**Kick-off: ride-on refrigerated vending cart**

A rental firm lets carts by the month to people who sell chilled drinks on city pavements. The vendor rides to a pitch. There the cart also sells unattended: a customer chooses, pays by card and takes the goods. The vendors don't own the carts, so kerbs get hit and customers lean on the body, with up to 150 N at its top edge. The firm's mechanics must be able to change a battery without lifting the cart, and a broken body panel without cutting or welding.

We plan 1,500 carts a year at a works cost of about 5,500 US dollars.

What it must do:
- Carry 100 kg of goods and an 80 kg rider at 8 km/h.
- Hold at least 220 litres of cold goods, including four of the drinks firm's crates, each 220 × 240 mm and 300 mm high.
- Keep the drinks below 8 °C in 35 °C shade.
- Work an eight-hour shift with 15 km of riding on one charge, and recharge overnight from 220 V.
- Climb a 12% ramp fully laden, and hold there with the power off.
- Turn round within a 3.0 m radius, everything included.
- Keep its store locked when power fails and against a 250 N pull by hand. Staff must still be able to open it.
- Shelter the rider from sun and rain, whether short or tall.

Limits: 2.3 m long overall, 1.05 m wide with the mirrors folded, and 320 kg empty, for the firm's tail lifts. It stands outdoors all year, in rain and road spray.

We are builders of light welded vehicles. Our panel router takes pieces up to 1.45 m long, and the tooling budget covers small moulds only.

---

**Where the rider goes**

Length settles the layout. The cold store needs about a metre, and the cooling unit has to stand ahead of it. A seat with leg room takes some 900 mm behind the store. With the store's rear wall 1,455 mm behind the foremost sensor, that makes 2,355 mm, which is over the limit. A standing rider needs 545 mm, so the rider stands on a low platform behind the rear axle.

A single front wheel would be cheaper than two. But without the rider I expect the mass centre about 700 mm behind the front axle on a 1,100 mm wheelbase. There a tricycle's tipping line lies only 205 mm from the middle, against 322 mm with four wheels. Customers lean on this cart and it carries a roof, so it gets four wheels.

The rider's weight behind the axle lightens the steering. I put the battery low between the axles, hang the charger in the nose and make the platform of 4 mm aluminium.

**Frame**

Two S355 rails, 40 × 40 × 3 mm, run from nose to tail. The worst case is the rider at the platform's rear edge over a kerb: 2.5 × 800 N, 510 mm behind the rear dampers. If one rail with 2 mm walls took it all, 1,020 N m over 3,540 mm³ would be 288 MPa. At the cold box's rear bolts a 10 mm hole would leave 2,800 mm³, and about 1,000 N m still act there, which would make 357 MPa against a yield of 355. Under a rider that is too little. The 3 mm walls leave 3,750 mm³ at the holes, or 267 MPa, and add 3 kg. A kerb test must show how much the second rail takes, and fatigue has to be worked out at the sleeves welded into those holes. Light hoops of 20 mm tube stand behind the body panels, so that people lean on steel.

**Driving and not rearing up**

I take 500 kg as the heaviest laden cart, with the full 320 kg empty. On a 12% ramp, holding asks 500 × 9.81 × 0.119 × 0.165 m = 96 N m at the axle, and rolling adds about 12 to climb. Two hub motors would need two controllers and a separate parking brake. One bought transaxle, 22:1 with a differential and a spring brake on the motor, does all of it. It gives 58 N m continuously and 125 at the controller's 55 A limit, and the brake holds 6 × 22 = 132. Its 128 rpm on 330 mm tyres is 8 km/h.

More torque would be a fault. With an empty box and a 100 kg rider I estimate that the front wheels lift at about 145 N m. Two small anti-tip wheels under the platform are the last catch. They run 60 mm above the road, 320 mm behind the axle.

**Steering under a cold box**

The handlebar is behind the store and the steered wheels are ahead of it, so a drag link runs underneath to a bellcrank and two tie rods. Straight ahead, the front arms' pivot axes pass through the tie rods' inner balls, so a bump doesn't steer the wheels. At standstill I reckon 0.8 × 500 N × 0.065 m = 26 N m at each kingpin. Through the levers that is about 38 N m at the column. The assist unit peaks at 35, and the rider supplies the rest.

All seven pivots, in arms, cradle, kingpins and bellcrank, share one size of flanged bronze bush, on ground sleeves. Their seats are reamed after welding, because welding pulls a bore out of round. The right cradle pivot is 4 mm shorter and floats, so that two weldments with ordinary scatter still go together.

**Keeping the cold in**

Side doors would spill cold air at every sale and need room to swing. Two lids on top keep it in, and each opening, 232 × 500 and 310 × 500 mm, passes two crates side by side.

Foaming the box in place needs a heavy fixture that the tooling budget won't carry. I use cut polyurethane boards, 42 mm in the walls and 50 mm in the floor, between a galvanised shell and a welded stainless liner. The evaporator tube lies in routed grooves against the liner. Rim, ceiling and the lids' inner skins are ABS, so no sheet metal bridges the insulation. The rear lid's lock and the evaporator's two tails still do. The leak is about 2.7 m² × 0.025 / 0.042 m × 30 K = 48 W, plus gaskets and openings, against a compressor that draws 90 W.

Plastic and foam can't hold hinges or latches. Steel plates on the rim carry them, with legs riveted to the shell. The latches are sprung shut and need power only to open. Without power, staff unlock the hood by key and pull a ring beneath it.

**A skin that gets broken**

A steel mould for a 1.3 m side panel would cost many times a forming tool, and 1,500 carts a year don't pay it back. The large panels are therefore thermoformed, 3 mm thick, drafted at least 3° and trimmed on the router. Most are ASA; the bands round the top are smoked polycarbonate, which the text display shines through. Steel sheet of 1 mm would weigh 7.9 kg/m² against 3.2. The side panel ends at the rear corner at 1,302 mm, since nose to tail would not fit the router. The side panels are fixed at one middle screw and slide under the other heads as they warm. Injection moulding is kept to pieces such as wheel covers, lamp housings and the front strip. That strip is narrow but about 735 mm long, so its mould isn't the small one that the tooling budget demands. This stays open: the strip must be split into shorter pieces. Most brackets are laser-cut and bent, with no tooling.

**Power and wiring**

Riding 15 km at 74 N and 70% efficiency takes 0.44 kWh, the compressor running all shift 0.72, and screen, computer and displays about 0.4. A pack of 48 V and 50 Ah holds 2.4 kWh, which leaves some for hills, lamps and losses. At 8 A it recharges in under seven hours.

A keyed main switch parts the battery from everything else. Key switch and stop button lie in series with the contactor's coil, so either one cuts the drive and drops the brake. Most wiring runs between the rails and behind the side panels. The handlebar's leads enter through a gland, with a drip loop below, and the brake cables have slack for full lock.

**Building and mending it**

The frame is welded and coated, then gets front suspension and steering. The cold box is finished on the bench, with its coils leak-tested before the foam covers them, and lowered in. Cradle, battery, electrics and cooling follow, then the skin, platform, lids, handlebar and canopy.

For a battery change the tray hangs on four hooks once its bolts are out. A jack lowers it to the road, where it stands 149 mm high and slides out under the skirt.

**Check against the brief**

- Goods 100 kg, rider 80 kg: to be tested at a kerb, where one rail alone would see 267 of 355 MPa. 8 km/h: met.
- Volume: met, about 250 litres, with four crates.
- Below 8 °C, and the full shift: to be tested. Overnight charge: met.
- 12% ramp: met, 108 N m of 125 to climb and 96 of 132 to hold. Climbing is above the continuous rating, so it suits short ramps only.
- Turning: met, about 2.6 m at the open mirror.
- Length: met, 2,053 mm from sensors to roof edge. Width: met, about 940 mm over the mirror arms.
- Mass: budget 253 kg, pessimistic tally 283, before ballast. To be weighed.
- Leaning: one hoop sees 158 of 355 MPa when 150 N acts at the top rail's free end. Panels to be tested.
- Locked without power, with a release for staff: met. 250 N pull: to be tested, since the keepers are screwed to 2 mm ABS.
- Shelter: met from above for riders up to about 1.8 m, since the roof has four heights, with 1.68 to 1.83 m above the mat, though soles use up the last 30 mm. Missed for taller riders, who won't fit upright. They need a second pair of upper posts, 150 mm longer, for 1.98 m, with the wind load worked out for both pairs. Rain from the side still gets in, so side curtains must be added.
- Battery change without lifting the cart: to be tried with the ballast in, since even the empty cart leaves only a few millimetres under the skirt, and weight in the nose or the store lowers it. The skirts' lower edge must be raised first. Panels: met for those held by screws, but the strips over the screws, the visor and the touchscreen are taped on, and must be prised off and taped again. Met for hood and lids: rivets in their hinges would have to be drilled out, so screws from below, into threaded hinge leaves, hold them.
- Unattended sale: not shown. Screen, card reader and latches are there, but nothing registers what is taken from the open store; a sensor must be added.
- Rain and road spray: seals and wheel housings guard the electrics, but contactor and fuses aren't sealed, so a spray test is needed.
- Cost: not costed; parts and labour must be added up against the 5,500 dollars. Formed skins, cut foam boards, untooled brackets and the single transaxle serve it.

Two hazards stay open. The margin between brake torque and front-wheel lift is only about a tenth, and the anti-tip wheels will touch kerbs above 60 mm, where they can lift the braked wheels. Their mounting must be changed. A tenth is too little under a standing rider, so ballast in the nose must keep the front wheels down against the strongest brake within tolerance. Its mass has to be worked out from the weighed axle loads, and it makes the steering heavier, so the assist must be reckoned again.

The model that follows still shows the cart without any of these changes. The ballast and the anti-tip wheels' new mounting must be in before anyone rides it. The longer posts, side curtains, raised skirts, sale sensor and split front strip must be in before the release, since the brief asks for what they give.

design.py (build123d, millimetres) builds the pieces and their assembly, and ends with product, the parts list, where each made piece names the folder of its shop programs. Its other words: bodies: what moves as one, the first standing still; joins: how the copies of a body hold; joints: a tree, each at 0 in the pose drawn; stops: copies that meet at the end of a range; loops: pins that close a linkage; couples: gears, screws, belts and cables; rolls: how it runs on the floor; springs: their two ends; cables: drawn only; order: each copy with the way it comes from, and how far; show: about six seconds of the product at work; along: threaded on before the wire is fixed; bends: pressed aside as the other moves; carries: the load of its use; yearly: how many are made in a year; spec: the ratings, loads, sizes and flows of such a product; drives: what moves each axis; tools: tool points with their payload; unit: two parts of one bought reducer or screw. Part 1 of 6:

FILE: design.py
"""Ride-on refrigerated vending cart. x runs rearward from the front axle, the left side is -y, the floor is z = 0."""

from functools import cache
from math import atan2, cos, degrees, hypot, prod, radians, sin, sqrt, tan

from build123d import *


LEFT, RIGHT = -1, 1
SIDES = (LEFT, RIGHT)
X, Y, Z = Vector(1, 0, 0), Vector(0, 1, 0), Vector(0, 0, 1)
LOW, HIGH = (Align.CENTER, Align.CENTER, Align.MIN), (Align.CENTER, Align.CENTER, Align.MAX)
CUT, KEEP = Mode.SUBTRACT, Mode.INTERSECT
CLEAR = {3: 3.4, 4: 4.5, 5: 5.5, 6: 6.6, 8: 9, 10: 11, 12: 13}  # clearance holes
PILOT, PANEL_HOLE, RIVET_HOLE = 3.3, 5, 4.2  # for the 4.2 tapping screws and the 4 mm blind rivets

# Wheels
WHEELBASE, AXLE_Z, WHEEL_Y = 1100, 165, 322
TYRE_D, TYRE_W, RIM_D, RIM_WALL = 330, 110, 203, 2.5
TREAD_PITCHES, TREAD_DEPTH, TREAD_GROOVE = 40, 4, 4
COVER_D, COVER_SLOTS, COVER_SLOT_R, COVER_DOME_D, COVER_BACK, COVER_WALL = 278, 24, 110, 84, 61, 2.5
STUD_CIRCLE, DISC_Y, DISC_T = 100, 338, 3  # four M10 bolts hold each rim's disc to its hub
RIM_HALF_W, HUMP_Z, HUMP_H = 42, 28.5, 1.5  # the safety hump of a tubeless rim; the cover hooks into the groove behind it
TIP_AT, TIP_WHEEL_D, TIP_WHEEL_W, TIP_PLATE_T = (1420, 98), 75, 25, 3  # anti-tip wheels under the platform; they clear the foot of a 15% ramp, and land when the cart has reared by 11 degrees

# Body
WALL, GAP, DRAFT = 3, 2, 3
SLOPE = tan(radians(DRAFT))
HALF_W, BOW_R, NOSE_R, TAIL_R, NOSE_X, TAIL_X = 390, 2500, 130, 70, -216, 1412
SKIRT_Z, BELT_Z, BAND_Z, FRONT_BAND_Z, SILL_Z, CROWN_Z = 160, 435, 890, 846, 986, 1040
FRONT_SEAM, REAR_SEAM = -20, 1284  # the front seam stands upright, and the side panels end at the rear corners to fit the router
SKIRT_SEAM, BAND_SEAM = 1146, 1158
UPRIGHT_Z, TUMBLE_R, BAND_R = 620, 4050, 600  # the sides lean in above UPRIGHT_Z, and faster in the band
HULL_ROWS = [(350, NOSE_X, TAIL_X), (410, NOSE_X, TAIL_X), (470, NOSE_X, TAIL_X), (530, -215, 1411), (610, -211, 1408), (700, -203, 1400), (800, -191, 1386), (900, -172, 1366), (1000, -143, 1340)]  # z, front, rear
CHIN_ROWS = [(80, -112, 1255), (160, -163, 1322), (240, -193, 1374), (320, -210, 1403), (380, -215, 1411), (430, NOSE_X, TAIL_X), (480, NOSE_X, TAIL_X)]
TUCK_Z, TUCK_R = 330, 900  # the skirts tuck under below TUCK_Z
CHIN_Z, ARCH_Z = 98, 378
WELL_CURVE = [(172, 216), (206, 302)]  # y, z of the front wheel well's wall
RELIEF_ARC, RELIEF_W, RELIEF_X = [(211, 310), (254, 345), (303, 368)], 20, -100  # a notch in the well's roof clears the tyre at full bump and lock
RECESS_W, RECESS_H, RECESS_Z, RECESS_X = 404, 76, 352, -178
LAMP_X, LAMP_Y, LAMP_Z, LAMP_W, LAMP_H = -203, 122, 262, 84, 36
SKIRT_DEPTH, FRONT_ARCH_X, FRONT_ARCH_R, REAR_ARCH_R = 70, 288, 130, 196
REAR_ARCH = [(WHEELBASE - REAR_ARCH_R, SKIRT_Z), (WHEELBASE, AXLE_Z + REAR_ARCH_R + 2), (WHEELBASE + REAR_ARCH_R - 10, AXLE_Z + 62)]  # foot, crown, heel
HOUSING_Y, HOUSING_FOOT, HOUSING_WINDOW_R, ARCH_CLIPS, ARCH_CLIP_Y, ARCH_CLIP_D = (248, 368), 200, 90, (-55, -25, 25, 55), 330, 6  # the rear wheel housings
LOUVRES, LOUVRE_PITCH, LOUVRE_L, LOUVRE_H, LOUVRE_AT = 8, 22, 138, 10, (81, 589)
SWEEP_X = 330  # the band's lower edge rises from the front seam to here
DOME_X, DOME_R = 330, 1500  # the deck falls toward the nose
SHOULDER_X, SHOULDER_R, SHOULDER_SLOPE, SILL_R, SILL_Y = 1060, 200, 17, 12, 331  # the band falls toward the tail
FLAT_Y, CAMBER_R, ROLL_R, DECK_X, DECK_Y, DECK_ROLL, FRONT_BAND_DROP = 230, 300, 45, -162, 364, 5, 21
FRONT_HINGE_X, LID_SEAM, REAR_HINGE_X, HINGE_GAP, LID_EDGE_Z = 380, 715, 1128, 6, 989
VISOR_Z, VISOR_W, VISOR_H, VISOR_X, VISOR_BOW, VISOR_FACE_H, VISOR_STRAIGHT = 785, 698, 240, -226, 1700, 124, 232
GRILLE_W, GRILLE_TOP, GRILLE_H, GRILLE_X = 380, 580, 54, -194
TRIM_W, TRIM_H, TRIM_Z, TRIM_T = 468, 34, 598, 4
STRIP_H, STRIP_T, STRIP_WALL, STRIP_X, FRONT_STRIP_W, REAR_STRIP_W = 44, 9, 2.2, 152, 736, 670
STRIP_EDGE_R = 1.5 * WALL  # the front strip's and tail housings' edges; half a wall is left inside
STRIP_END_X = -144  # the front strip's tips end in a land instead of a feather edge
MARKER_X, MARKER_L, MARKER_H, TAIL_LAMP_H, TAIL_LEAD_X = 104, 72, 28, 104, 1364
POD_X, POD_Z, POD_Y, POD_W, POD_H, POD_TILT = 985, 864, 409, 284, 188, 14
READER_AT, READER_W, READER_H = (1220, 836), 112, 58
BAR_X, BAR_W, BAR_H, BAR_DEPTH, BAR_Z, SENSOR_Y, SENSOR_D = -300, 440, 66, 42, 348, 187, 20
BAR_PAD_W, BAR_PAD_L, BAR_PAD_H = 120, 24, 3
MIRROR_AT, MIRROR_REACH, MIRROR_RISE, MIRROR_W, MIRROR_H = (34, 924), 80, 140, 156, 106
REST_X, REST_Y, REST_L = 470, 208, 165
HATCH_Y, HATCH_Z, HATCH_LAP, HATCH_T, HATCH_R = 284, (500, 830), 22, 2, 1850  # the opening behind fuse, controller and board
HATCH_SEAL, HATCH_LIFT, COVER_SEAL = 5, 3.2, 3  # foam strips: the hatch squeezes its own to 3.2, the rear cover its own to the seam's width
BAG_X, BAG_W, BAG_H, BAG_STRAP_Z, CLOTH_T = (794, 1113), 400, 298, (66, 212), 5

# Panel screws, hidden by strips and lids
BELT_SCREWS, BELT_SCREW_Z = (180, 415, 650, 885, 1120, 1175, 1260), (424, 445)
TAIL_SCREWS, SILL_SCREWS, CLEAT_X = (-280, -95, 95, 280), (400, 600, 800, 1000), (160, 460, 760)
FIXED_SCREW, SLIDING_HOLE = 650, 7.5  # a long panel is located by its middle screw, and grows under the heads of the others
CORNER_CLEAT_AT, REAR_CLEAT_AT = (1254, 308), (1332, 230)  # x, y of their screws in the column plate
SKIRT_STAY_Y, STAY_T, STAY_SCREW, HOUSING_SCREWS = 336, 2, 15, (38, 325)  # the last: x from the arch's middle, z
NOSE_BAR_X, NOSE_BAR_Y, BAR_BOLTS, BAR_BOLT_Z = -62, 300, (-95, 95), 358
BULKHEAD_SCREWS = [(NOSE_BAR_X, y) for y in (-270, -90, 90, 270)]
BOW_SCREWS, BOW_SPAN = (-5.5, -2, 2, 5.5), 12.2  # degrees along the bow

CHIN_SCREWS = [(-102, 216), (-131, 153)]  # x, z in each wheel well; these show

# Frame
RAIL, TUBE_WALL, RAIL_Y, RAIL_Z, RAIL_X = 40, 2, 170, 372, (-169, 1369)
RAIL_TOP, RAIL_FOOT = RAIL_Z + RAIL / 2, RAIL_Z - RAIL / 2
BEAM_X, BEAM_Y, BAY_BAR_X, DEEP_BAR = (330, 820), 352, 150, 60
SIDE_RAIL, SIDE_RAIL_Z, SIDE_RAIL_X = 35, 434.5, (-15, 1270)
HOOP, HOOP_Y, WAIST_Z, MIRROR_BRACKET_W = 20, 342, 860, 84
FLOOR_Z = RAIL_TOP + DEEP_BAR  # top of the side rails and deep bars
POST_X, POST_Y, POST_TOP = 1184, 342, 1085
LEG_X, PLATFORM_Z, PLATFORM_X, PLATFORM_W, PLATFORM_T = 1389, 240, (1414, 1690), 520, 4
PLATFORM_TOP = PLATFORM_Z - 5 + PLATFORM_T
SPLASH_Y, SPLASH_Z, SPLASH_T = (170, 316), (165, 345), 1.5
BOX_BOLTS, BOX_PADS = (240, 1095), (455, 665, 880)

# Suspension and steering
SPACER_BORE = 21
PIVOT_D, PIVOT_L, BOSS_L, CRANK_L, BUSH_D, BUSH_BORE, BUSH_FLANGE, PIVOT_PLAY = 28, 106, 56, 150, 22, 18.01, 2, 0.2  # ISO 2795 bushes: pressed into 22 H7, they close to 18 H7
FLOATING_L = PIVOT_L - 4  # the cradle's left pivot locates it sideways; the right tube floats on its sleeve, and takes up the scatter of two weldments
JOURNAL_D, JOURNAL_BORE, PIVOT_HOLE, FORK_PLAY = 17.97, 12.4, 12.5, 0.2  # each sleeve is ground to 18 f7; it slips into its fork, and the bolt draws the fork shut on bare steel
ARM_PIVOT_Y, ARM_KNEE, ARM_H, DAMPER_Y, KINGPIN_Y, YOKE_T, YOKE_REACH = 24, 70, 44, 140, 268, 6, 24
TOWER_T, TOWER_BRACE_Y, TOWER_BRACE_Z = 5, 70, 237
DAMPER_L, EYE_W, EYE_RISE, SEAT_RISE = 165, 28, 22.5, 31
CRADLE_PIVOT, REAR_DAMPER_X, CRADLE_TIE_X, AXLE_PAD = (878, 122), 1180, 935, 32
FRONT_TRAVEL, REAR_TRAVEL, LOCK = (-2, 6), 4, 45  # degrees: droop and bump in front, the others each way
STEER_ARM, CRANK_X, CRANK_ARM, PITMAN_ARM = (90, 24), 236, 102, 46  # 38 degrees at the inner wheel, 28 at the outer
BALL_W, ROD_END_L, DRAG_Z, DRAG_D, CRANK_Z = 18, 43, 368, 18, 289
PITMAN_HUB, PITMAN_TAIL, PITMAN_T = 40, (45, 20), 8  # the tail's length and width
COLUMN_X, COLUMN_D, COLUMN_PLATE_Z, COLUMN_PLATE_T, STEM_D, STEM_WALL, FITTED = 1300, 25, 850, 4, 30, 2.4, 8.1
HANDLEBAR_X, HANDLEBAR_Z, HANDLEBAR_W, HANDLEBAR_D = 1370, 1070, 490, 22  # at full lock the grips stay behind the rear lid
LOOM_Y, LOOM_HOLE, BOOT_LIP = -80, 24, 23.5
LOOM_LEADS = {"loom": (-5.5, 0, 8), "left drum": (2, -6.2, 5), "right drum": (2, 6.2, 5), "release": (5.5, 0, 5)}  # x, y in the rear cover's gland, and diameter
CONSOLE_Z, CONSOLE_TILT, CONSOLE_AHEAD, CONSOLE_W, CONSOLE_L, CONSOLE_H, CONSOLE_T = 1125, 33, 20, 220, 140, 42, 3
MOTOR_AT, LAYSHAFT_AT, CASE_Y, GEAR_RATIOS = (981, 220), (1035, 195), (20, 110), (4.4, 5)  # 22 to 1

BOX_X, BOX_Y, BOX_Z, SHELL_T, LINER_T, FOAM_T, FLOOR_FOAM_T = (180, 1150), 325, (397, 965), 0.6, 0.6, 42, 50
RIM_Z, TRAY_Z, TRAY_Y, TRAY_T, TRAY_LIP, OPENING_Y, OPENING_INSET = BOX_Z[1] + WALL, 976, 270, 2, (11, 16), 250, 20
TRAYS = {"front": (428, 700), "rear": (730, 1080)}  # the front one swings 4 clear of the rear lid
HINGE_Z, HINGE_D, HINGE_L, HINGE_PITCH, LEAF_SCREW, FOOT_SCREW = CROWN_Z + 11, 22, 190, 194, 24, (16, 70)
LOCK_D, LOCK_FLATS, LOCK_HOLE, LOCK_PLATE_T, SOCKET_WAY = 16, 14, 16.25, 2, 30
LATCH_X, LATCH_Y, LATCH_Z, LATCH_STROKE, RELEASE_AT = (665, 765), 303, 988, 8, (300, 313)
BATTERY_AT, BATTERY_TRAY_Z, BATTERY_TRAY_W = (525, 0), 162, 540  # the pack lies against the tray's front wall
TRAY_TOP, LUG_T, LUG_W, LUG_Y, LUG_BOLT_Z = 300, 3, 50, 250, 284  # lowered to the road, the battery tray is 149 high and slides out under a skirt
PIN_D, PIN_L, PIN_DROP, HOOK_LIP = 8, 14, 26, 5  # with its bolts out the tray hangs by four pins in the lugs' hooks, until a jack lifts it over their lips
CHARGER_Z, HORN_AT = 670, (225, 540)  # on the bulkhead in the nose; y, z
COMPRESSOR_AT, CONDENSER_AT, FAN_Z = (76, 70), (76, -335), 580
ELECTRICS_X = POST_X + RAIL / 2 + 2
EARTH_AT, INLET_AT, PLATE_EARTH_AT = (1345, 130), (235, 372), (285, 372)  # x, y on the foot plate; y, z on the kick plate
MAIN_SWITCH_AT, MAIN_SWITCH_D, MAIN_SWITCH_L, POLE_PITCH = (-228, 372), 40, 35, 26

# Canopy
LOWER_POST_D, UPPER_POST_D, BRACE_D, LOWER_POST_Z, SOCKET_Z = 40, 35, 22, (1107, 1505), (1031, 1104)
POST_PATH, POST_BEND_R = [(POST_X, 1170), (POST_X, 1565), (1022, 1772), (1124, 1915), (1560, 1881)], 70
CANOPY_WALL, BRACE_BEND_R = 1.5, 50
SLIP_WALL = 2  # of stock tubes that slip over the next smaller one
SOCKET, SOCKET_BORE, SOCKET_WINDOW = 45, 41.2, (44, 14)  # broached clear of its seam: coated, it has 0.9 of play on the post, and 0.4 on the largest
CROSS_BAR_Z, CROSS_BAR_D, SLEEVE_D, SLEEVE_WALL, SLEEVE_L, TELESCOPE_Z = 1244, 20, 45, 2.4, 30, 1350
RAISES = (0, 50, 100, 150)  # further holes in the upper posts raise the roof for a tall rider
SPIGOT_D, SPIGOT_L, ROOF_EDGE, ROOF_TAB = 25, 24, (510, 10, 6), (180, 28)
BAR_FLOAT, SPIGOT_SCREW = 3, 15  # the cross bar floats in its spigots until both sockets are bolted, and set screws then lock it
ROOF_X, ROOF_Y, ROOF_APEX, ROOF_R, ROOF_FASCIA, ROOF_LIP, ROOF_BOLTS = (720, 1736), 312, (1130, 1952), 3200, 62, 12, (1220, 1480)
SCREEN_Z, SCREEN_W, SCREEN_T, CLIP_REACH, CLIP_T = (1264, 1826), 620, 2, 46, 0.7


# ---------------------------------------------------------------- Features and stock


def block(x, y, z):
    """A box between the pairs of limits x, y and z."""
    return Solid.make_box(*(max(v) - min(v) for v in (x, y, z)), Plane((min(x), min(y), min(z))))


def rod(at, way, d, length):
    return Solid.make_cylinder(d / 2, length, Plane(at, z_dir=way))


def prisms(faces, way):
    return [Solid.extrude(face, way) for face in faces]


def bore(places, way, d, depth=12):
    """Drills a hole at each place, depth to either side of it."""
    add([rod(Vector(at) - Vector(way) * depth, way, d, 2 * depth) for at in places], mode=CUT)


def along(at, way, x_dir=None):
    """The place of a piece whose own z points that way."""
    return Plane(at, x_dir=x_dir, z_dir=way).location


def spot(place, *at):
    """Where a point of a piece lies once the piece is placed."""
    return (place * Pos(*at)).position


def side_view(y):
    """A plane for sketches in x and z."""
    return Plane.XZ.offset(-y)


def nearest(sketch, *points):
    return [sketch.vertices().sort_by_distance(Vector(p))[0] for p in points]


def shell(outer, inner, keep):
    with BuildPart() as skin:
        add(outer)
        add(inner, mode=CUT)
        add(keep, mode=KEEP)
    return skin.part


def mirrored(part):
    with BuildPart() as other:
        add(part)
        mirror(about=Plane.XZ, mode=Mode.REPLACE)
    return other.part


def edges_between(part, first, second):
    """The edges that a face of the first kind shares with one of the second."""
    others = [e for f in part.faces() if second(f) for e in f.edges()]
    return [e for f in part.faces() if first(f) for e in f.edges() if any(e.is_same(o) for o in others)]


def rim_of(part, kind):
    return edges_between(part, kind, lambda f: not kind(f))


def lofted(face):
    return face.geom_type == GeomType.BSPLINE


def faces_up(face):
    return face.normal_at().Z > 0.7


def turned(*profile):
    """The solid of a closed profile of (radius, z)."""
    with BuildPart() as part:
        with BuildSketch(Plane.XZ):
            with BuildLine():
                Polyline(*profile, close=True)
            make_face()
        revolve(axis=Axis.Z)
    return part.part


def round_tube(d, inner, length, cross_holes=(), hole=CLEAR[6]):
    """Along z from 0; cross holes run along y."""
    with BuildPart() as tube:
        Cylinder(d / 2, length, align=LOW)
        if inner:
            Hole(inner / 2)
        if cross_holes:
            bore([(0, 0, z) for z in cross_holes], Y, hole, d)
    return tube.part


def box_tube(w, h, ends, *holes, wall=TUBE_WALL):
    """Along x between the ends, w across and h high. Each set of holes is (places, way, diameter, depth)."""
    with BuildPart() as tube:
        with BuildSketch(Plane.YZ.offset(ends[0])):
            RectangleRounded(w, h, 1.5 * wall)
            RectangleRounded(w - 2 * wall, h - 2 * wall, 0.5 * wall, mode=CUT)
        extrude(amount=ends[1] - ends[0])
        for drilling in holes:
            bore(*drilling)
    return tube.part


def bent(plane, path, t, width, r=None):
    """Sheet of thickness t whose middle follows path in the plane, with the inner radius r at each bend."""
    points, r = [Vector(p) for p in path], r or t
    ways = [(b - a).normalized() for a, b in zip(points, points[1:])]
    lefts = [Vector(-w.Y, w.X) for w in ways]
    mitres = [lefts[0], *((a + b) / (1 + a.dot(b)) for a, b in zip(lefts, lefts[1:])), lefts[-1]]
    left, right = ([p + m * (s * t / 2) for p, m in zip(points, mitres)] for s in (1, -1))
    with BuildPart() as sheet:
        with BuildSketch(plane.offset(-width / 2)) as section:
            with BuildLine():
                Polyline(*right, *left[::-1], close=True)
            make_face()
            for k in range(1, len(ways)):
                inside, outside = (left, right) if ways[k - 1].cross(ways[k]).Z > 0 else (right, left)
                fillet(nearest(section, outside[k]), r + t)
                fillet(nearest(section, inside[k]), r)
        extrude(amount=width, dir=plane.z_dir)
    return sheet.part


def bent_tube(points, d, wall, r):
    with BuildPart() as tube:
        with BuildLine() as path:
            FilletPolyline(*points, radius=r)
        with BuildSketch(Plane(points[0], z_dir=Vector(points[1]) - Vector(points[0]))):
            Circle(d / 2)
            Circle(d / 2 - wall, mode=CUT)
        sweep(path=path.wire())
    return tube.part


def slab(length, width, t, corner=0, holes=(), d=0):
    """A flat piece on z = 0, centred."""
    with BuildPart() as plate:
        with BuildSketch():
            RectangleRounded(length, width, corner) if corner else Rectangle(length, width)
            if holes:
                with Locations(*holes):
                    Circle(d / 2, mode=CUT)
        extrude(amount=t)
    return plate.part


def on_arc(x0, top, r, x, y):
    """A place on a surface that falls away from x0 with the radius r, its z square to that surface."""
    rise = sqrt(r**2 - (x - x0) ** 2)
    return along((x, y, top - r + rise), (x - x0, 0, rise), (rise, 0, x0 - x))


def on_flank(x, z, side, inset=0):
    """A place on the leaning side, its z pointing out of the cart and its y up."""
    slope = (half_width(z - 1) - half_width(z + 1)) / 2
    return along((x, side * (half_width(z) - inset), z), (0, side, slope), (-side, 0, 0))


def on_shoulder(x, y, inset=0):
    """A place on the slope behind the rear lid."""
    a = radians(SHOULDER_SLOPE)
    z = SILL_Z - SHOULDER_R * (1 - cos(a)) - (x - SHOULDER_X - SHOULDER_R * sin(a)) * tan(a)
    return Location((x, y, z), (0, SHOULDER_SLOPE, 0)) * Pos(0, 0, -inset)


def on_tail(y, z):
    """A place on the tail, its z pointing out of the cart."""
    rows = sorted(HULL_ROWS, key=lambda row: abs(row[0] - z))[:4]
    x = lambda at: sum(rear * prod((at - b) / (a - b) for b, _, _ in rows if b != a) for a, _, rear in rows)
    return along((x(z), y, z), (2, 0, x(z - 1) - x(z + 1)), Y)


def met(part, seat):
    """How far along a seat's z the part's outermost face lies."""
    return max((p - seat.position).dot(seat.z_axis.direction) for p, _ in part.find_intersection_points(seat.z_axis))


def bow_screws(z, inset=0):
    """Places on the bowed front, behind its rub strip."""
    return [Pos(NOSE_X + BOW_R, 0, z) * Rot(0, 0, angle) * along((inset - BOW_R, 0, 0), -X) for angle in BOW_SCREWS]


def belt_holes(z, d):
    return [place * rod((0, 0, -8), Z, d, 12) for place in bow_screws(z)]


def well_wall(side, out=0):
    """The upright wall of a front wheel well, that far out from it, with the cart's x and z as its x and y."""
    y = WELL_CURVE[0][0] - (FRONT_SEAM + 10) * SLOPE + out
    return along((0, side * y, 0), (side * SLOPE, -1, 0), (1, side * SLOPE, 0))


def leaf_screws(hinge_x, way, hinges):
    return [(hinge_x + way * LEAF_SCREW, k * HINGE_PITCH + y) for k in hinges for y in (-LEAF_SCREW, 0, LEAF_SCREW)]


FRONT_BAND_SCREWS = [on_arc(DOME_X, CROWN_Z - FRONT_BAND_DROP, DOME_R - FRONT_BAND_DROP, -92, y) for y in (-150, 150)]
COVER_SCREWS = [on_shoulder(1218, y) for y in (-200, 200)]
FRONT_BAND_UP, COVER_UP = FRONT_BAND_SCREWS[0].z_axis.direction, COVER_SCREWS[0].z_axis.direction
LOOM_SEAT, BOOT_SEAT = on_shoulder(COLUMN_X, LOOM_Y), on_shoulder(COLUMN_X, 0)
HATCH_EDGE, HATCH_ROWS = HATCH_Y + HATCH_LAP / 2, (HATCH_Z[0] - HATCH_LAP / 2, HATCH_Z[1] + HATCH_LAP / 2)
HATCH_SEATS = [on_tail(HATCH_EDGE * (2 * i / 3 - 1), HATCH_ROWS[0] + (HATCH_ROWS[1] - HATCH_ROWS[0]) * k / 3) for k in range(4) for i in range(4) if {i, k} & {0, 3}]
HOOD_LOCK, LID_LOCK = on_arc(DOME_X, CROWN_Z, DOME_R, 20, 210), Pos(773, 205, CROWN_Z)
ARCH = Edge.make_three_point_arc(*[(x, 0, z) for x, z in REAR_ARCH])
HOUSINGS = [along(ARCH.arc_center + Y * (s * HOUSING_Y[1]), Y * -s, X * s) for s in SIDES]
SKIRT_STAYS = [along((x + way * RAIL / 2, s * SKIRT_STAY_Y, SKIRT_Z + WALL - (HALF_W - SKIRT_STAY_Y) * SLOPE), (0, -s * SLOPE, 1), X * way) for s in SIDES for x, way in zip(BEAM_X, (1, -1))]
STAY_SCREWS = [p * along((STAY_SCREW, 0, -WALL), -Z) for p in SKIRT_STAYS]


def arch_radius(y):
    """Of the face that the skirt turns toward the rear tyre."""
    return ARCH.radius - (HALF_W - y) * SLOPE


CLIP_SEATS = [Rot(0, 0, angle) * along((0, arch_radius(ARCH_CLIP_Y) - 0.1, HOUSING_Y[1] - ARCH_CLIP_Y), (0, -1, -SLOPE)) for angle in ARCH_CLIPS]  # in a wheel housing
ARCH_CLIP_PLACES = [housing * seat for housing in HOUSINGS for seat in CLIP_SEATS]


# ---------------------------------------------------------------- The body's surfaces


def half_width(z):
    return HALF_W - max(z - UPRIGHT_Z, 0) ** 2 / (2 * TUMBLE_R) - max(z - BAND_Z, 0) ** 2 / (2 * BAND_R) - max(TUCK_Z - z, 0) ** 2 / (2 * TUCK_R)


def plan(z, front, half, rear, inset=0, draft=SLOPE):
    """The body's outline at one height: a bowed front, round corners, and sides that close in with draft toward nose and tail."""
    bow, knees = BOW_R - inset, (max(FRONT_SEAM + 12, front - inset + 155), min(REAR_SEAM - 12, rear + inset - 80))
    nose, tail = half - draft * (knees[0] - front - 28), half - draft * (rear - knees[1])
    side = [(front + bow - sqrt(bow**2 - nose**2), nose), *[(x, half) for x in knees if draft], (rear, tail)]
    with BuildSketch(Plane.XY.offset(z)) as outline:
        with BuildLine():
            ThreePointArc(side[0], (front, 0), (side[0][0], -nose))
            Polyline(*[(x, -y) for x, y in side], *side[::-1])
        make_face()
        fillet(outline.vertices().sort_by(Axis.X)[:2], NOSE_R - inset)
        fillet(outline.vertices().sort_by(Axis.X)[-2:], TAIL_R - inset)
    return outline.sketch


def lean(rows, k, column):
    """How much wider a wall is in plan where it leans."""
    a, b = rows[max(k - 1, 0)], rows[min(k + 1, len(rows) - 1)]
    return hypot(1, (b[column] - a[column]) / (b[0] - a[0]))


def hull(inset=0, lower=False):
    """The whole body above the belt line, or below it."""
    rows = CHIN_ROWS if lower else HULL_ROWS
    with BuildPart() as body:
        loft([plan(z, front + inset * lean(rows, k, 1), half_width(z) - inset, rear - inset * lean(rows, k, 2), inset) for k, (z, front, rear) in enumerate(rows)])
    return body.part


def belt(proud):
    """The body's outline at the rub strips, grown by proud."""
    with BuildPart() as body:
        extrude(plan(BELT_Z - 90, NOSE_X - proud, HALF_W + proud, TAIL_X + proud, -proud), amount=180)
    return body.part


def flank(inset=0):
    """The left side between the seams: upright below, leaning in above."""
    point = lambda z: (inset - half_width(z), z)
    with BuildPart() as body:
        with BuildSketch(Plane.YZ.offset(FRONT_SEAM - 40)):
            with BuildLine():
                Polyline(point(1010), (-280, 1010), (-280, 400), point(400), point(UPRIGHT_Z))
                ThreePointArc(point(UPRIGHT_Z), point(760), point(BAND_Z))
                TangentArc(point(BAND_Z), point(1010), tangent=((BAND_Z - UPRIGHT_Z) / TUMBLE_R, 1))
            make_face()
        extrude(amount=REAR_SEAM - FRONT_SEAM + 80)
    return body.part


def crown(drop=0):
    """All that lies under the deck: flat in the middle, cambered at the sides and falling toward the nose."""
    top, r, fall = CROWN_Z - drop, CAMBER_R - drop, radians(36)
    edge = (FLAT_Y + r * sin(fall), top - r * (1 - cos(fall)))
    with BuildPart() as body:
        with BuildSketch(Plane.YZ.offset(DOME_X)) as section:
            with BuildLine():
                Line((-FLAT_Y, top), (FLAT_Y, top))
                for s in SIDES:
                    TangentArc((s * FLAT_Y, top), (s * edge[0], edge[1]), tangent=(s, 0))
                Polyline(edge, (edge[0], 700), (-edge[0], 700), (-edge[0], edge[1]))
            make_face()
        extrude(amount=900)
        revolve(section.sketch.faces(), Axis((DOME_X, 0, CROWN_Z - DOME_R), -Y), 25)
    return body.part


def under_sill(inset=0, fall=0):
    """All that lies under the band's upper edge, which may fall toward the left."""
    z, slope = SILL_Z - inset, radians(SHOULDER_SLOPE)
    end = lambda x, r, turn: (x + (r - inset) * sin(turn), SILL_Z - r + (r - inset) * cos(turn))
    front, knee = end(DOME_X, DOME_R, radians(-16)), end(SHOULDER_X, SHOULDER_R, slope)
    with BuildPart() as body:
        with BuildSketch(Plane((0, -480, fall * (HOOP_Y + HOOP / 2 - 3 - 480)), X, -Y)):
            with BuildLine():
                TangentArc((DOME_X, z), front, tangent=(-1, 0))
                Line((DOME_X, z), (SHOULDER_X, z))
                TangentArc((SHOULDER_X, z), knee, tangent=(1, 0))
                Polyline(front, (front[0], 800), (1450, 800), (1450, knee[1] - (1450 - knee[0]) * tan(slope)), knee)
            make_face()
        extrude(amount=960, dir=(0, 1, fall))
    return body.part


# ---------------------------------------------------------------- Nose


def smile(grow, x):
    """The grille's outline, grown all round."""
    half, foot, top = GRILLE_W / 2, GRILLE_TOP - GRILLE_H, GRILLE_TOP + 8
    with BuildSketch(Plane.YZ.offset(x)) as outline:
        Polygon((-half - 8, top), (44 - half, foot), (half - 44, foot), (half + 8, top), align=None)
        fillet(outline.vertices().sort_by(Axis.Y)[:2], 50)
        fillet(outline.vertices().sort_by(Axis.Y)[-2:], 5)
        if grow:
            offset(amount=grow)
    return outline.sketch


@cache
def nose_form(inset=0):
    """With a scoop for the grille."""
    in_scoop = lambda e: abs(e.center().Y) < GRILLE_W / 2 + 50 and GRILLE_TOP - GRILLE_H - 40 < e.center().Z < GRILLE_TOP + 45
    with BuildPart() as form:
        add(hull(inset))
        add(block((-300, FRONT_SEAM + 10), (-450, 450), (BELT_Z - 25, FRONT_BAND_Z + 25)), mode=KEEP)
        extrude(smile(3 + 0.6 * inset, GRILLE_X + inset), amount=-32, taper=-28, mode=CUT)
        fillet([e for e in rim_of(form.part, lambda f: lofted(f) and f.area > 5e4) if in_scoop(e)], 6 - inset)
    return form.part


@cache
def nose_windows():
    with BuildSketch(Plane.YZ) as eyes:
        with Locations((0, VISOR_Z)):
            SlotOverall(540, 90)  # the eyes shine through here
    return [*smile(0, 0).faces(), *eyes.sketch.faces()]


@cache
def make_nose():
    with BuildPart() as nose:
        add(shell(nose_form(), nose_form(WALL), block((-300, FRONT_SEAM - GAP / 2), (-450, 450), (BELT_Z + GAP / 2, FRONT_BAND_Z - GAP / 2))))
        add(prisms(nose_windows(), X * -300), mode=CUT)
        add(belt_holes(BELT_SCREW_Z[1], PANEL_HOLE), mode=CUT)
    return nose.part


@cache
def front_band_form(inset=0):
    with BuildPart() as form:
        add(hull(inset))
        add(crown(FRONT_BAND_DROP + inset), mode=KEEP)
        add(block((-300, FRONT_SEAM + 11), (-450, 450), (FRONT_BAND_Z - 25, 1100)), mode=KEEP)
        fillet(edges_between(form.part, faces_up, lambda f: lofted(f) and not faces_up(f)), 7 - inset)
    return form.part


@cache
def finger_slot():
    with BuildSketch(Plane.YZ) as slot:
        with Locations((0, 916)):
            Trapezoid(130, 20, 45, rotation=180)
        fillet(slot.vertices(), 4)
    return slot.sketch.faces()


@cache
def make_front_band():
    with BuildPart() as band:
        add(shell(front_band_form(), front_band_form(WALL), block((-300, FRONT_SEAM - GAP / 2), (-450, 450), (FRONT_BAND_Z, 1100))))
        add(prisms(finger_slot(), X * -300), mode=CUT)
        bore([p.position for p in FRONT_BAND_SCREWS], FRONT_BAND_UP, PANEL_HOLE)
    return band.part


@cache
def visor_form(inset=0):
    """A goggle with round ends that follows the bow and runs out into the nose."""
    flare, depth, turn = radians(35), 92 + inset, degrees(VISOR_STRAIGHT / VISOR_BOW)
    face = VISOR_FACE_H / 2 - inset * (1 - sin(flare)) / cos(flare)
    foot = face + (depth - inset) * tan(flare)
    bow = Axis((VISOR_X + VISOR_BOW, 0, 0), Z)
    with BuildSketch(side_view(0)) as section:
        with Locations((VISOR_X, VISOR_Z)):
            Polygon((inset, -face), (depth, -foot), (depth, foot), (inset, face), align=None)
        fillet(section.vertices().group_by(Axis.X)[0], 12 - inset)
    whole = section.sketch.face()
    upper = whole.split(Plane.XY.offset(VISOR_Z), Keep.TOP)
    limits = block((-300, -100 + inset), (-450, 450), (VISOR_Z - 140 - inset, VISOR_Z + 140 + inset))
    with BuildPart() as form:
        revolve(whole.rotate(bow, -turn), bow, 2 * turn)
        for s in SIDES:
            end = Axis((VISOR_X, 0, VISOR_Z), X).located(Pos(bow.position) * Rot(0, 0, s * turn) * Pos(-bow.position))
            revolve(upper.rotate(bow, s * turn), end, 180 * s)
        add(hull(inset - WALL) & limits)
    return form.part


@cache
def visor_outline():
    with BuildSketch(Plane.YZ) as outline:
        with Locations((0, VISOR_Z)):
            SlotOverall(VISOR_W, VISOR_H)
    return outline.sketch.face()


@cache
def make_visor():
    return shell(visor_form(), visor_form(WALL), Solid.extrude(visor_outline(), X * -300))


@cache
def apron_form(inset=0):
    """The chin, with the wheel wells' walls and the recess behind the sensor bar."""
    (y0, z0), (y1, z1) = WELL_CURVE
    with BuildSketch(Plane((FRONT_SEAM + 10, 0, 0), -Y, -X)) as front:
        with BuildLine():
            Polyline((0, 478), (0, CHIN_Z), (y0, CHIN_Z), (y0, z0))
            rise = TangentArc((y0, z0), (y1, z1), tangent=(0, 1))
            turn = atan2((rise % 1).Y, (rise % 1).X)
            top = (y1 + (ARCH_Z - z1) / tan(turn / 2), ARCH_Z)
            TangentArc((y1, z1), top, tangent=rise % 1)
            Polyline(top, (440, ARCH_Z), (440, 478), (0, 478))
        make_face()
        mirror(about=Plane.YZ)
        fillet(front.vertices().group_by(Axis.Y)[0], 30)
        if inset:
            offset(amount=-inset, kind=Kind.INTERSECTION)
    with BuildPart() as form:
        add(hull(inset, True))
        extrude(front.sketch, amount=220, taper=DRAFT, mode=KEEP)
        fillet([e for e in rim_of(form.part, lofted) if e.center().X < FRONT_SEAM + 9 and e.center().Z < BELT_Z - 10], 9 - inset)
        with BuildSketch(Plane.YZ.offset(RECESS_X + inset)) as recess:
            with Locations((0, RECESS_Z)):
                SlotOverall(RECESS_W - 8 + 2 * inset, RECESS_H - 8 + 2 * inset)
        extrude(recess.sketch, amount=-50, taper=-8, mode=CUT)
        in_recess = lambda e: abs(e.center().Y) < RECESS_W / 2 + 8 and abs(e.center().Z - RECESS_Z) < RECESS_H / 2 + 6
        fillet([e for e in rim_of(form.part, lambda f: lofted(f) and f.area > 2e4) if in_recess(e)], 6 - inset)
    return form.part


@cache
def apron_windows():
    with BuildSketch(Plane.YZ) as windows:
        with Locations([(s * LAMP_Y, LAMP_Z) for s in SIDES]):
            SlotOverall(LAMP_W + 0.2, LAMP_H + 0.2)
        with Locations((0, RECESS_Z)):
            SlotOverall(RECESS_W - 18, RECESS_H - 18)
    return windows.sketch.faces()


@cache
def make_apron():
    with BuildPart() as apron:
        add(shell(apron_form(), apron_form(WALL), block((-300, FRONT_SEAM - GAP / 2), (-450, 450), (0, BELT_Z - GAP / 2))))
        add(prisms(apron_windows(), X * -300), mode=CUT)
        with BuildSketch(Plane.YZ.offset(RELIEF_X)):
            SlotArc(Edge.make_three_point_arc(*RELIEF_ARC), RELIEF_W)
            mirror(about=Plane.YZ)
        extrude(amount=-RELIEF_X, dir=X, mode=CUT)
        add(belt_holes(BELT_SCREW_Z[0], PANEL_HOLE), mode=CUT)
        add([well_wall(s) * rod((x, z, -6), Z, PANEL_HOLE, 12) for s in SIDES for x, z in CHIN_SCREWS], mode=CUT)
    return apron.part


# ---------------------------------------------------------------- Sides and tail. The right side mirrors the left, without the kiosk


def pod_plane(inset=0):
    """The face of the bulge that carries the touchscreen, tilted up toward the buyer."""
    return Plane((POD_X, -POD_Y, POD_Z), x_dir=X, z_dir=(0, -cos(radians(POD_TILT)), sin(radians(POD_TILT)))).offset(-inset)


@cache
def pod(inset=0):
    with BuildPart() as bulge:
        with BuildSketch(pod_plane(inset)):
            RectangleRounded(POD_W - 1.4 * inset, POD_H - 1.4 * inset, 28 - 0.7 * inset)
        extrude(amount=-70, taper=-20)
        fillet(bulge.faces().sort_by(Axis(pod_plane().origin, pod_plane().z_dir))[-1].edges(), 6 - inset)
    return bulge.part


@cache
def kiosk_flank(inset=0):
    with BuildPart() as side:
        add(flank(inset))
        add(pod(inset))
    return side.part


def sweep_outline(lift, far):
    """The side view of what lies above (far high) or below the band's lower edge."""
    a, c = (FRONT_SEAM, FRONT_BAND_Z + lift), (SWEEP_X, BAND_Z + lift)
    with BuildSketch(side_view(0)) as outline:
        with BuildLine():
            TangentArc(c, a, tangent=(-1, 0))
            Polyline(c, (1400, c[1]), (1400, far), (a[0] - 20, far), (a[0] - 20, a[1]), a)
        make_face()
    return outline.sketch.faces()


@cache
def side_windows(kiosk):
    with BuildSketch(side_view(0)) as windows:
        with Locations(LOUVRE_AT), GridLocations(0, LOUVRE_PITCH, 1, LOUVRES):
            SlotOverall(LOUVRE_L, LOUVRE_H)
        if kiosk:  # for the plugs of touchscreen and card reader
            with Locations((POD_X, POD_Z - 30), READER_AT):
                SlotOverall(76, 32)
    return [*windows.sketch.faces(), *sweep_outline(-GAP / 2, 950)]


def side_panel(kiosk):
    form = kiosk_flank if kiosk else flank
    with BuildPart() as panel:
        add(shell(form(), form(WALL), block((FRONT_SEAM + GAP / 2, REAR_SEAM - GAP / 2), (-480, -300), (BELT_Z + GAP / 2, BAND_Z))))
        add(prisms(side_windows(kiosk), Y * -480), mode=CUT)
        bore([(x, -HALF_W, BELT_SCREW_Z[1]) for x in (MARKER_X, FIXED_SCREW)], Y, PANEL_HOLE)
        bore([(x, -HALF_W, BELT_SCREW_Z[1]) for x in BELT_SCREWS if x != FIXED_SCREW], Y, SLIDING_HOLE)
    return panel.part


@cache
def make_left_panel():
    return side_panel(True)


@cache
def make_right_panel():
    return mirrored(side_panel(False))


@cache
def band_form(kiosk, inset=0):
    with BuildPart() as form:
        add(flank(inset))
        add(under_sill(inset, SLOPE), mode=KEEP)
        add(block((FRONT_SEAM - 20, BAND_SEAM + 20), (-480, -300), (820, 1100)), mode=KEEP)
        fillet(edges_between(form.part, faces_up, lambda f: f.normal_at().Y < -0.9), SILL_R - inset)
        if kiosk:
            add(pod(inset) & block((0, BAND_SEAM + 20), (-480, -340), (820, SILL_Z - 12 - inset)))
    return form.part


MIRROR_SEATS, MIRROR_PEG, PEG_HOLE = [on_flank(*MIRROR_AT, s) for s in SIDES], 32, 6.2


def side_band(kiosk):
    with BuildPart() as band:
        add(shell(band_form(kiosk), band_form(kiosk, WALL), block((FRONT_SEAM + GAP / 2, BAND_SEAM - GAP / 2), (-480, -SILL_Y), (FRONT_BAND_Z, 1100))))
        add(prisms(sweep_outline(GAP / 2, 800), Y * -480), mode=CUT)
        bore([(x, -HOOP_Y, SILL_Z) for x in SILL_SCREWS], Z, PANEL_HOLE, 6)
        bore([MIRROR_SEATS[0].position], MIRROR_SEATS[0].z_axis.direction, CLEAR[8])
        bore([spot(MIRROR_SEATS[0], s * MIRROR_PEG, 0, 0) for s in SIDES], MIRROR_SEATS[0].z_axis.direction, PEG_HOLE)
    return band.part


@cache
def make_left_band():
    return side_band(True)


@cache
def make_right_band():
    return mirrored(side_band(False))


@cache
def skirt_form(inset=0):
    """The left skirt and rear quarter as one: arches and lower edge turn inward."""
    feet, heel = [(FRONT_ARCH_X, SKIRT_Z), REAR_ARCH[0]], REAR_ARCH[2]
    with BuildSketch(side_view(SKIRT_DEPTH + 10 - HALF_W)) as view:
        with BuildLine():
            Polyline(heel, (heel[0], SKIRT_Z + 20), (1450, SKIRT_Z + 20), (1450, 470), (-60, 470), (-60, ARCH_Z), (FRONT_ARCH_X, ARCH_Z), *feet)
            ThreePointArc(*REAR_ARCH)
        make_face()
        fillet(nearest(view, (FRONT_ARCH_X, ARCH_Z)), FRONT_ARCH_R)
        fillet(nearest(view, heel), 60)
        fillet(nearest(view, *feet, (heel[0], SKIRT_Z + 20)), 14)
        offset(amount=(SKIRT_DEPTH + 10) * SLOPE - inset, kind=Kind.INTERSECTION)
    with BuildPart() as form:
        add(hull(inset, True))
        extrude(view.sketch, amount=SKIRT_DEPTH + 15, taper=DRAFT, mode=KEEP)
        add(block((FRONT_SEAM - 20, 1500), (-450, 0), (0, 460)), mode=KEEP)
        fillet([e for e in rim_of(form.part, lofted) if e.center().X > FRONT_SEAM - 19 and e.center().Z < 459 and e.center().Y < SKIRT_DEPTH + 9 - HALF_W], 9 - inset)
    return form.part.transform_geometry(Matrix())  # all faces as splines


def skirt(x0, x1):
    with BuildPart() as part:
        add(shell(skirt_form(), skirt_form(WALL), block((x0, x1), (-450, SKIRT_DEPTH - HALF_W), (0, BELT_Z - GAP / 2))))
        for x in BELT_SCREWS:
            if x0 < x < x1:
                bore([(x, -HALF_W, BELT_SCREW_Z[0])], Y, SLIDING_HOLE if x != FIXED_SCREW and x < SKIRT_SEAM else PANEL_HOLE)
        for places, d in ((STAY_SCREWS[:2], PANEL_HOLE), (ARCH_CLIP_PLACES[:len(ARCH_CLIPS)], ARCH_CLIP_D)):
            for place in places:
                if x0 < place.position.X < x1:
                    bore([place.position], place.z_axis.direction, d, 6)
    return part.part


@cache
def make_left_skirt():
    return skirt(FRONT_SEAM + GAP / 2, SKIRT_SEAM - GAP / 2)


@cache
def make_right_skirt():
    return mirrored(make_left_skirt())


@cache
def make_left_quarter():
    return skirt(SKIRT_SEAM + GAP / 2, 1500)


@cache
def make_right_quarter():
    return mirrored(make_left_quarter())


HOUSING_DEPTH = HOUSING_Y[1] - HOUSING_Y[0]


@cache
def housing_form(inset=0):
    """A drum about the arch's axis; its z runs inward from the rim that laps behind the skirt."""
    with BuildPart() as form:
        with BuildSketch(Plane.XY.offset(-10)):
            Circle(arch_radius(HOUSING_Y[1] + 10) + 2 * WALL + 0.05 - inset)
        extrude(amount=HOUSING_DEPTH + 10 - inset, taper=DRAFT)
        fillet(form.faces().sort_by(Axis.Z)[-1].edges(), 12 - inset)
    return form.part


@cache
def housing_window():
    with BuildSketch() as window:
        Circle(HOUSING_WINDOW_R)
    return window.sketch.faces()


@cache
def make_wheel_housing():
    """Keeps a rear tyre's spray from battery, mains inlet and electrics, and steadies skirt and quarter."""
    with BuildPart() as housing:
        add(shell(housing_form(), housing_form(WALL), block((-250, 250), (HOUSING_FOOT - ARCH.arc_center.Z, 250), (0, 150))))
        add(prisms(housing_window(), Z * 150), mode=CUT)
        bore([(s * HOUSING_SCREWS[0], HOUSING_SCREWS[1] - ARCH.arc_center.Z, HOUSING_DEPTH) for s in SIDES], Z, PANEL_HOLE)
        for seat in CLIP_SEATS:
            bore([seat.position], seat.z_axis.direction, ARCH_CLIP_D)
    return housing.part


@cache
def make_arch_clip():
    r = ARCH_CLIP_D / 2 + 0.04
    return turned((0, -12), (r - 1.5, -12), (r, -9), (r, 0), (6, 0), (6, 0.8), (3, 1.6), (0, 1.6))


@cache
def tail_form(inset=0):
    with BuildPart() as form:
        add(hull(inset))
        add(block((REAR_SEAM - 10, 1500), (-450, 450), (BELT_Z - 20, BAND_Z + 20)), mode=KEEP)
    return form.part


@cache
def hatch_window():
    with BuildSketch(Plane.YZ) as window:
        with Locations((0, sum(HATCH_Z) / 2)):
            RectangleRounded(2 * HATCH_Y, HATCH_Z[1] - HATCH_Z[0], 12)
    return window.sketch.faces()


def hatch_holes():
    return [seat * rod((0, 0, -8), Z, CLEAR[4], 16) for seat in HATCH_SEATS]


@cache
def make_rear_panel():
    with BuildPart() as panel:
        add(shell(tail_form(), tail_form(WALL), block((REAR_SEAM + GAP / 2, 1500), (-450, 450), (BELT_Z + GAP / 2, BAND_Z - GAP / 2))))
        add([*prisms(hatch_window(), X * 1500), *hatch_holes()], mode=CUT)
        bore([(TAIL_X, y, BELT_SCREW_Z[1]) for y in TAIL_SCREWS], X, PANEL_HOLE)
        bore([(TAIL_LEAD_X, s * HALF_W, BELT_SCREW_Z[1]) for s in SIDES], Y, PANEL_HOLE)
    return panel.part


@cache
def hatch_blank():
    """Lies flat at its lowest and highest screws, and is rolled between them."""
    low, high = (seat * Pos(0, 0, met(tail_form(), seat) + HATCH_LIFT + HATCH_T / 2) for seat in (on_tail(0, z) for z in HATCH_ROWS))
    knee = low.y_axis.intersect(Plane(high))
    ends = [seat.y_axis.intersect(Plane.XY.offset(z)) for seat, z in ((low, HATCH_Z[0] - HATCH_LAP), (high, HATCH_Z[1] + HATCH_LAP))]
    return bent(side_view(0), [(p.X, p.Z) for p in (ends[0], knee, ends[1])], HATCH_T, 2 * (HATCH_Y + HATCH_LAP), HATCH_R)


@cache
def make_hatch():
    with BuildPart() as hatch:
        add(hatch_blank())
        fillet([e for e in hatch.edges() if abs(e.length - HATCH_T) < 0.01 and not HATCH_ROWS[0] - 8 < e.center().Z < HATCH_ROWS[1] + 8], 8)
        add(hatch_holes(), mode=CUT)
    return hatch.part


@cache
def make_hatch_seal():
    """A foam strip round the opening, under the hatch's screws."""
    with BuildSketch(Plane.YZ.offset(REAR_SEAM)) as frame, Locations((0, sum(HATCH_Z) / 2)):
        for lap, r, mode in ((HATCH_LAP - 2, 8, Mode.ADD), (2, 14, CUT)):
            RectangleRounded(2 * (HATCH_Y + lap), HATCH_Z[1] - HATCH_Z[0] + 2 * lap, r, mode=mode)
    with BuildPart() as seal:
        add(shell(hull(-HATCH_SEAL), hull(), Solid.extrude(frame.sketch.face(), X * 200)))
        add(hatch_holes(), mode=CUT)
    return seal.part


@cache
def make_cover_seal():
    """A foam strip on the panels' top edge, in the seam under the rear cover."""
    seat = BAND_Z - GAP / 2
    return shell(hull(0.5), hull(WALL + 2), block((BAND_SEAM + GAP / 2, 1500), (-450, 450), (seat, seat + COVER_SEAL)))


@cache
def make_column_boot():
    """Its flange is bonded to the rear cover's slope, and its greased lip is stretched over the column, which turns in it."""
    r, lip = COLUMN_D / 2, BOOT_LIP / 2
    with BuildPart() as boot:
        add(turned((r + 10, -10), (r + 12, -10), (r + 2, 24), (lip, 24), (lip, 22), (r + 1, 20)).moved(Pos(BOOT_SEAT.position)))
        split(bisect_by=Plane(BOOT_SEAT), keep=Keep.TOP)
        add(BOOT_SEAT * round_tube(2 * r + 34, 2 * r + 12, 2))
    return boot.part

@cache
def make_loom_gland():
    """A split rubber plug in the rear cover that closes round each lead."""
    r = LOOM_HOLE / 2 + 0.04
    with BuildPart() as gland:
        add(LOOM_SEAT * turned((0, -6), (r, -6), (r, 0), (r + 4, 0), (r + 4, 2), (r, 5), (0, 5)))
        for x, y, d in LOOM_LEADS.values():
            bore([LOOM_SEAT.position + (x, y, 0)], Z, d)
    return gland.part


@cache
def rear_cover_form(inset=0):
    with BuildPart() as form:
        add(hull(inset))
        add(under_sill(inset), mode=KEEP)
        add(block((BAND_SEAM - 20, 1500), (-450, 450), (BAND_Z - 40, 1100)), mode=KEEP)
        fillet(edges_between(form.part, faces_up, lambda f: lofted(f) and not faces_up(f)), SILL_R - inset)
    return form.part


@cache
def rear_cover_windows():
    with BuildSketch() as windows:
        with Locations([(POST_X - 10, s * POST_Y) for s in SIDES]):
            RectangleRounded(RAIL + 23, RAIL + 3, 4)
        with Locations((COLUMN_X, 0)):
            Circle(COLUMN_D / 2 + 3)
    return windows.sketch.faces()


@cache
def make_rear_cover():
    with BuildPart() as cover:
        add(shell(rear_cover_form(), rear_cover_form(WALL), block((BAND_SEAM + GAP / 2, 1500), (-450, 450), (BAND_Z + GAP / 2, 1100))))
        extrude(rear_cover_windows(), amount=1100, mode=CUT)
        bore([p.position for p in COVER_SCREWS], COVER_UP, CLEAR[4], 6)
        bore([LOOM_SEAT.position], COVER_UP, LOOM_HOLE, 6)
    return cover.part


# ---------------------------------------------------------------- Hood and lids


def deck_plan(grow, inset=0):
    return plan(850, DECK_X - grow + inset, DECK_Y + grow - inset, REAR_HINGE_X + 120, inset - grow, 0)


@cache
def deck_form(inset=0):
    with BuildPart() as form:
        extrude(deck_plan(DECK_ROLL + 10, inset), amount=250, taper=5)
        add(crown(inset), mode=KEEP)
        add(block((-300, REAR_HINGE_X + 20), (-450, 450), (800, 1100)), mode=KEEP)
        fillet(edges_between(form.part, faces_up, lambda f: abs(f.normal_at().Z) < 0.1 and f.normal_at().X < 0.9), ROLL_R - inset)
    return form.part


@cache
def deck_outline():
    return deck_plan(0).face()


@cache
def finger_notches():
    with BuildSketch() as notches:
        for s in SIDES:
            with BuildSketch() as notch:
                with Locations((LID_SEAM, s * (DECK_Y + 10))):
                    Trapezoid(620, 42, 10, rotation=90 + 90 * s)
                fillet(notch.vertices().sort_by(Axis.Y, reverse=s < 0)[:2], 60)
    return notches.sketch.faces()


def deck_piece(x0, x1, screws, lock):
    """The hood is trimmed to the deck's outline, the lids level with their lower edge; the edges are then scraped round."""
    with BuildPart() as skin:
        add(shell(deck_form(), deck_form(WALL), block((x0, x1), (-450, 450), (LID_EDGE_Z if x0 > 0 else 900, 1100))))
        if x0 > 0:
            add(prisms(finger_notches(), Z * 1100), mode=CUT)
        else:
            extrude(deck_outline(), amount=300, dir=Z, mode=KEEP)
        bore([(x, y, CROWN_Z) for x, y in screws], Z, CLEAR[4])
        if lock:
            bore([lock.position], lock.z_axis.direction, LOCK_HOLE)
    return skin.part


@cache
def make_hood():
    return deck_piece(-300, FRONT_HINGE_X - HINGE_GAP / 2, leaf_screws(FRONT_HINGE_X, -1, [0]), HOOD_LOCK)


@cache
def make_front_lid():
    return deck_piece(FRONT_HINGE_X + HINGE_GAP / 2, LID_SEAM - GAP, leaf_screws(FRONT_HINGE_X, 1, SIDES), None)


@cache
def make_rear_lid():
    return deck_piece(LID_SEAM + GAP, REAR_HINGE_X - HINGE_GAP / 2, leaf_screws(REAR_HINGE_X, -1, SIDES), LID_LOCK)


# ---------------------------------------------------------------- Mouldings and outside fittings


@cache
def make_grille():
    """Honeycomb, bonded behind the nose's scoop."""
    cell, rib, rows = (34, 9), 2.4, 6
    pitch = (cell[0] * 0.8 + rib, cell[1] + rib)
    with BuildSketch(Plane.YZ.offset(GRILLE_X + WALL)) as cells:
        with Locations([(i * pitch[0], GRILLE_TOP + 3 - (k + i % 2 / 2) * pitch[1]) for i in range(-6, 7) for k in range(rows) if abs(i) * pitch[0] + 20 + 9 * k < GRILLE_W / 2 + 22 and k + i % 2 / 2 < rows - 1]):
            Polygon(*[(x * cell[0] / 2, z * cell[1] / 2) for x, z in ((-1, 0), (-0.6, -1), (0.6, -1), (1, 0), (0.6, 1), (-0.6, 1))], align=None)
    with BuildPart() as grille:
        add(grille_blank())
        add(prisms(cells.sketch.faces(), X * 3), mode=CUT)
    return grille.part


def grille_blank():
    return Solid.extrude(smile(14, GRILLE_X + WALL).face(), X * 2.5)


def front_stadium(z, w, h, x, depth, belly=0):
    """A drafted prism with round ends that narrows toward the front; belly makes it higher in the middle."""
    r = h / 2 - belly
    with BuildPart() as prism:
        with BuildSketch(Plane.YZ.offset(x)) as outline:
            with BuildLine():
                for s in SIDES:
                    ends = (-w / 2, z + s * r), (w / 2, z + s * r)
                    ThreePointArc(ends[0], (0, z + s * h / 2), ends[1]) if belly else Line(*ends)
                    Line((s * w / 2, z - r), (s * w / 2, z + r))
            make_face()
            fillet(outline.vertices(), r - 1)
        extrude(amount=-depth, taper=1)
    return prism.part


@cache
def trim_form():
    with BuildPart() as form:
        add(front_stadium(TRIM_Z, TRIM_W, TRIM_H, -190, 40))
        add(hull(-TRIM_T), mode=KEEP)
    return form.part


@cache
def make_trim():
    with BuildPart() as trim:
        add(trim_form())
        add(hull(), mode=CUT)
    return trim.part


@cache
def front_strip_form(inset=0):
    with BuildPart() as form:
        add(front_stadium(BELT_Z + 4, FRONT_STRIP_W - 2 * inset, STRIP_H + 10 - 2 * inset, -110, 130, 3))
        add(belt(STRIP_T + 2 - inset), mode=KEEP)
        fillet(rim_of(form.part, lambda f: f.geom_type == GeomType.CYLINDER), STRIP_EDGE_R - inset)
    return form.part


@cache
def behind_front_strip():
    """The body's curve, which runs out flat at the strip's tips."""
    with BuildPart() as seat:
        add(belt(0.2))
        add(block((STRIP_END_X, 0), (-450, 450), (BELT_Z - 80, BELT_Z + 80)))
    return seat.part


@cache
def make_front_strip():
    with BuildPart() as strip:
        add(front_strip_form())
        add([front_strip_form(WALL), behind_front_strip()], mode=CUT)
    return strip.part


STRIP_SECTION = [(-22, 0), (-22, 4), (-15, 9), (15, 9), (22, 4), (22, 0), (17, 0), (17, 1.8), (19.8, 1.8), (19.8, 2.9), (14.3, 6.8), (-14.3, 6.8), (-19.8, 2.9), (-19.8, 1.8), (-17, 1.8), (-17, 0)]
BEAD_SECTION = [(-6, 0), (-6, 2), (-3, 5), (3, 5), (6, 2), (6, 0)]


def rub_strip(length, section=STRIP_SECTION):
    """An extruded section along x; the wide one is hollow for the screw heads."""
    with BuildPart() as strip:
        with BuildSketch(Plane.YZ.offset(-length / 2)):
            Polygon(*section[::-1], align=None)
        extrude(amount=length, dir=X)
    return strip.part


@cache
def make_side_strip():
    return rub_strip(REAR_SEAM - STRIP_X)


@cache
def make_rear_strip():
    return rub_strip(REAR_STRIP_W)


@cache
def make_platform_strip():
    return rub_strip(PLATFORM_X[1] - PLATFORM_X[0] - 12, BEAD_SECTION)
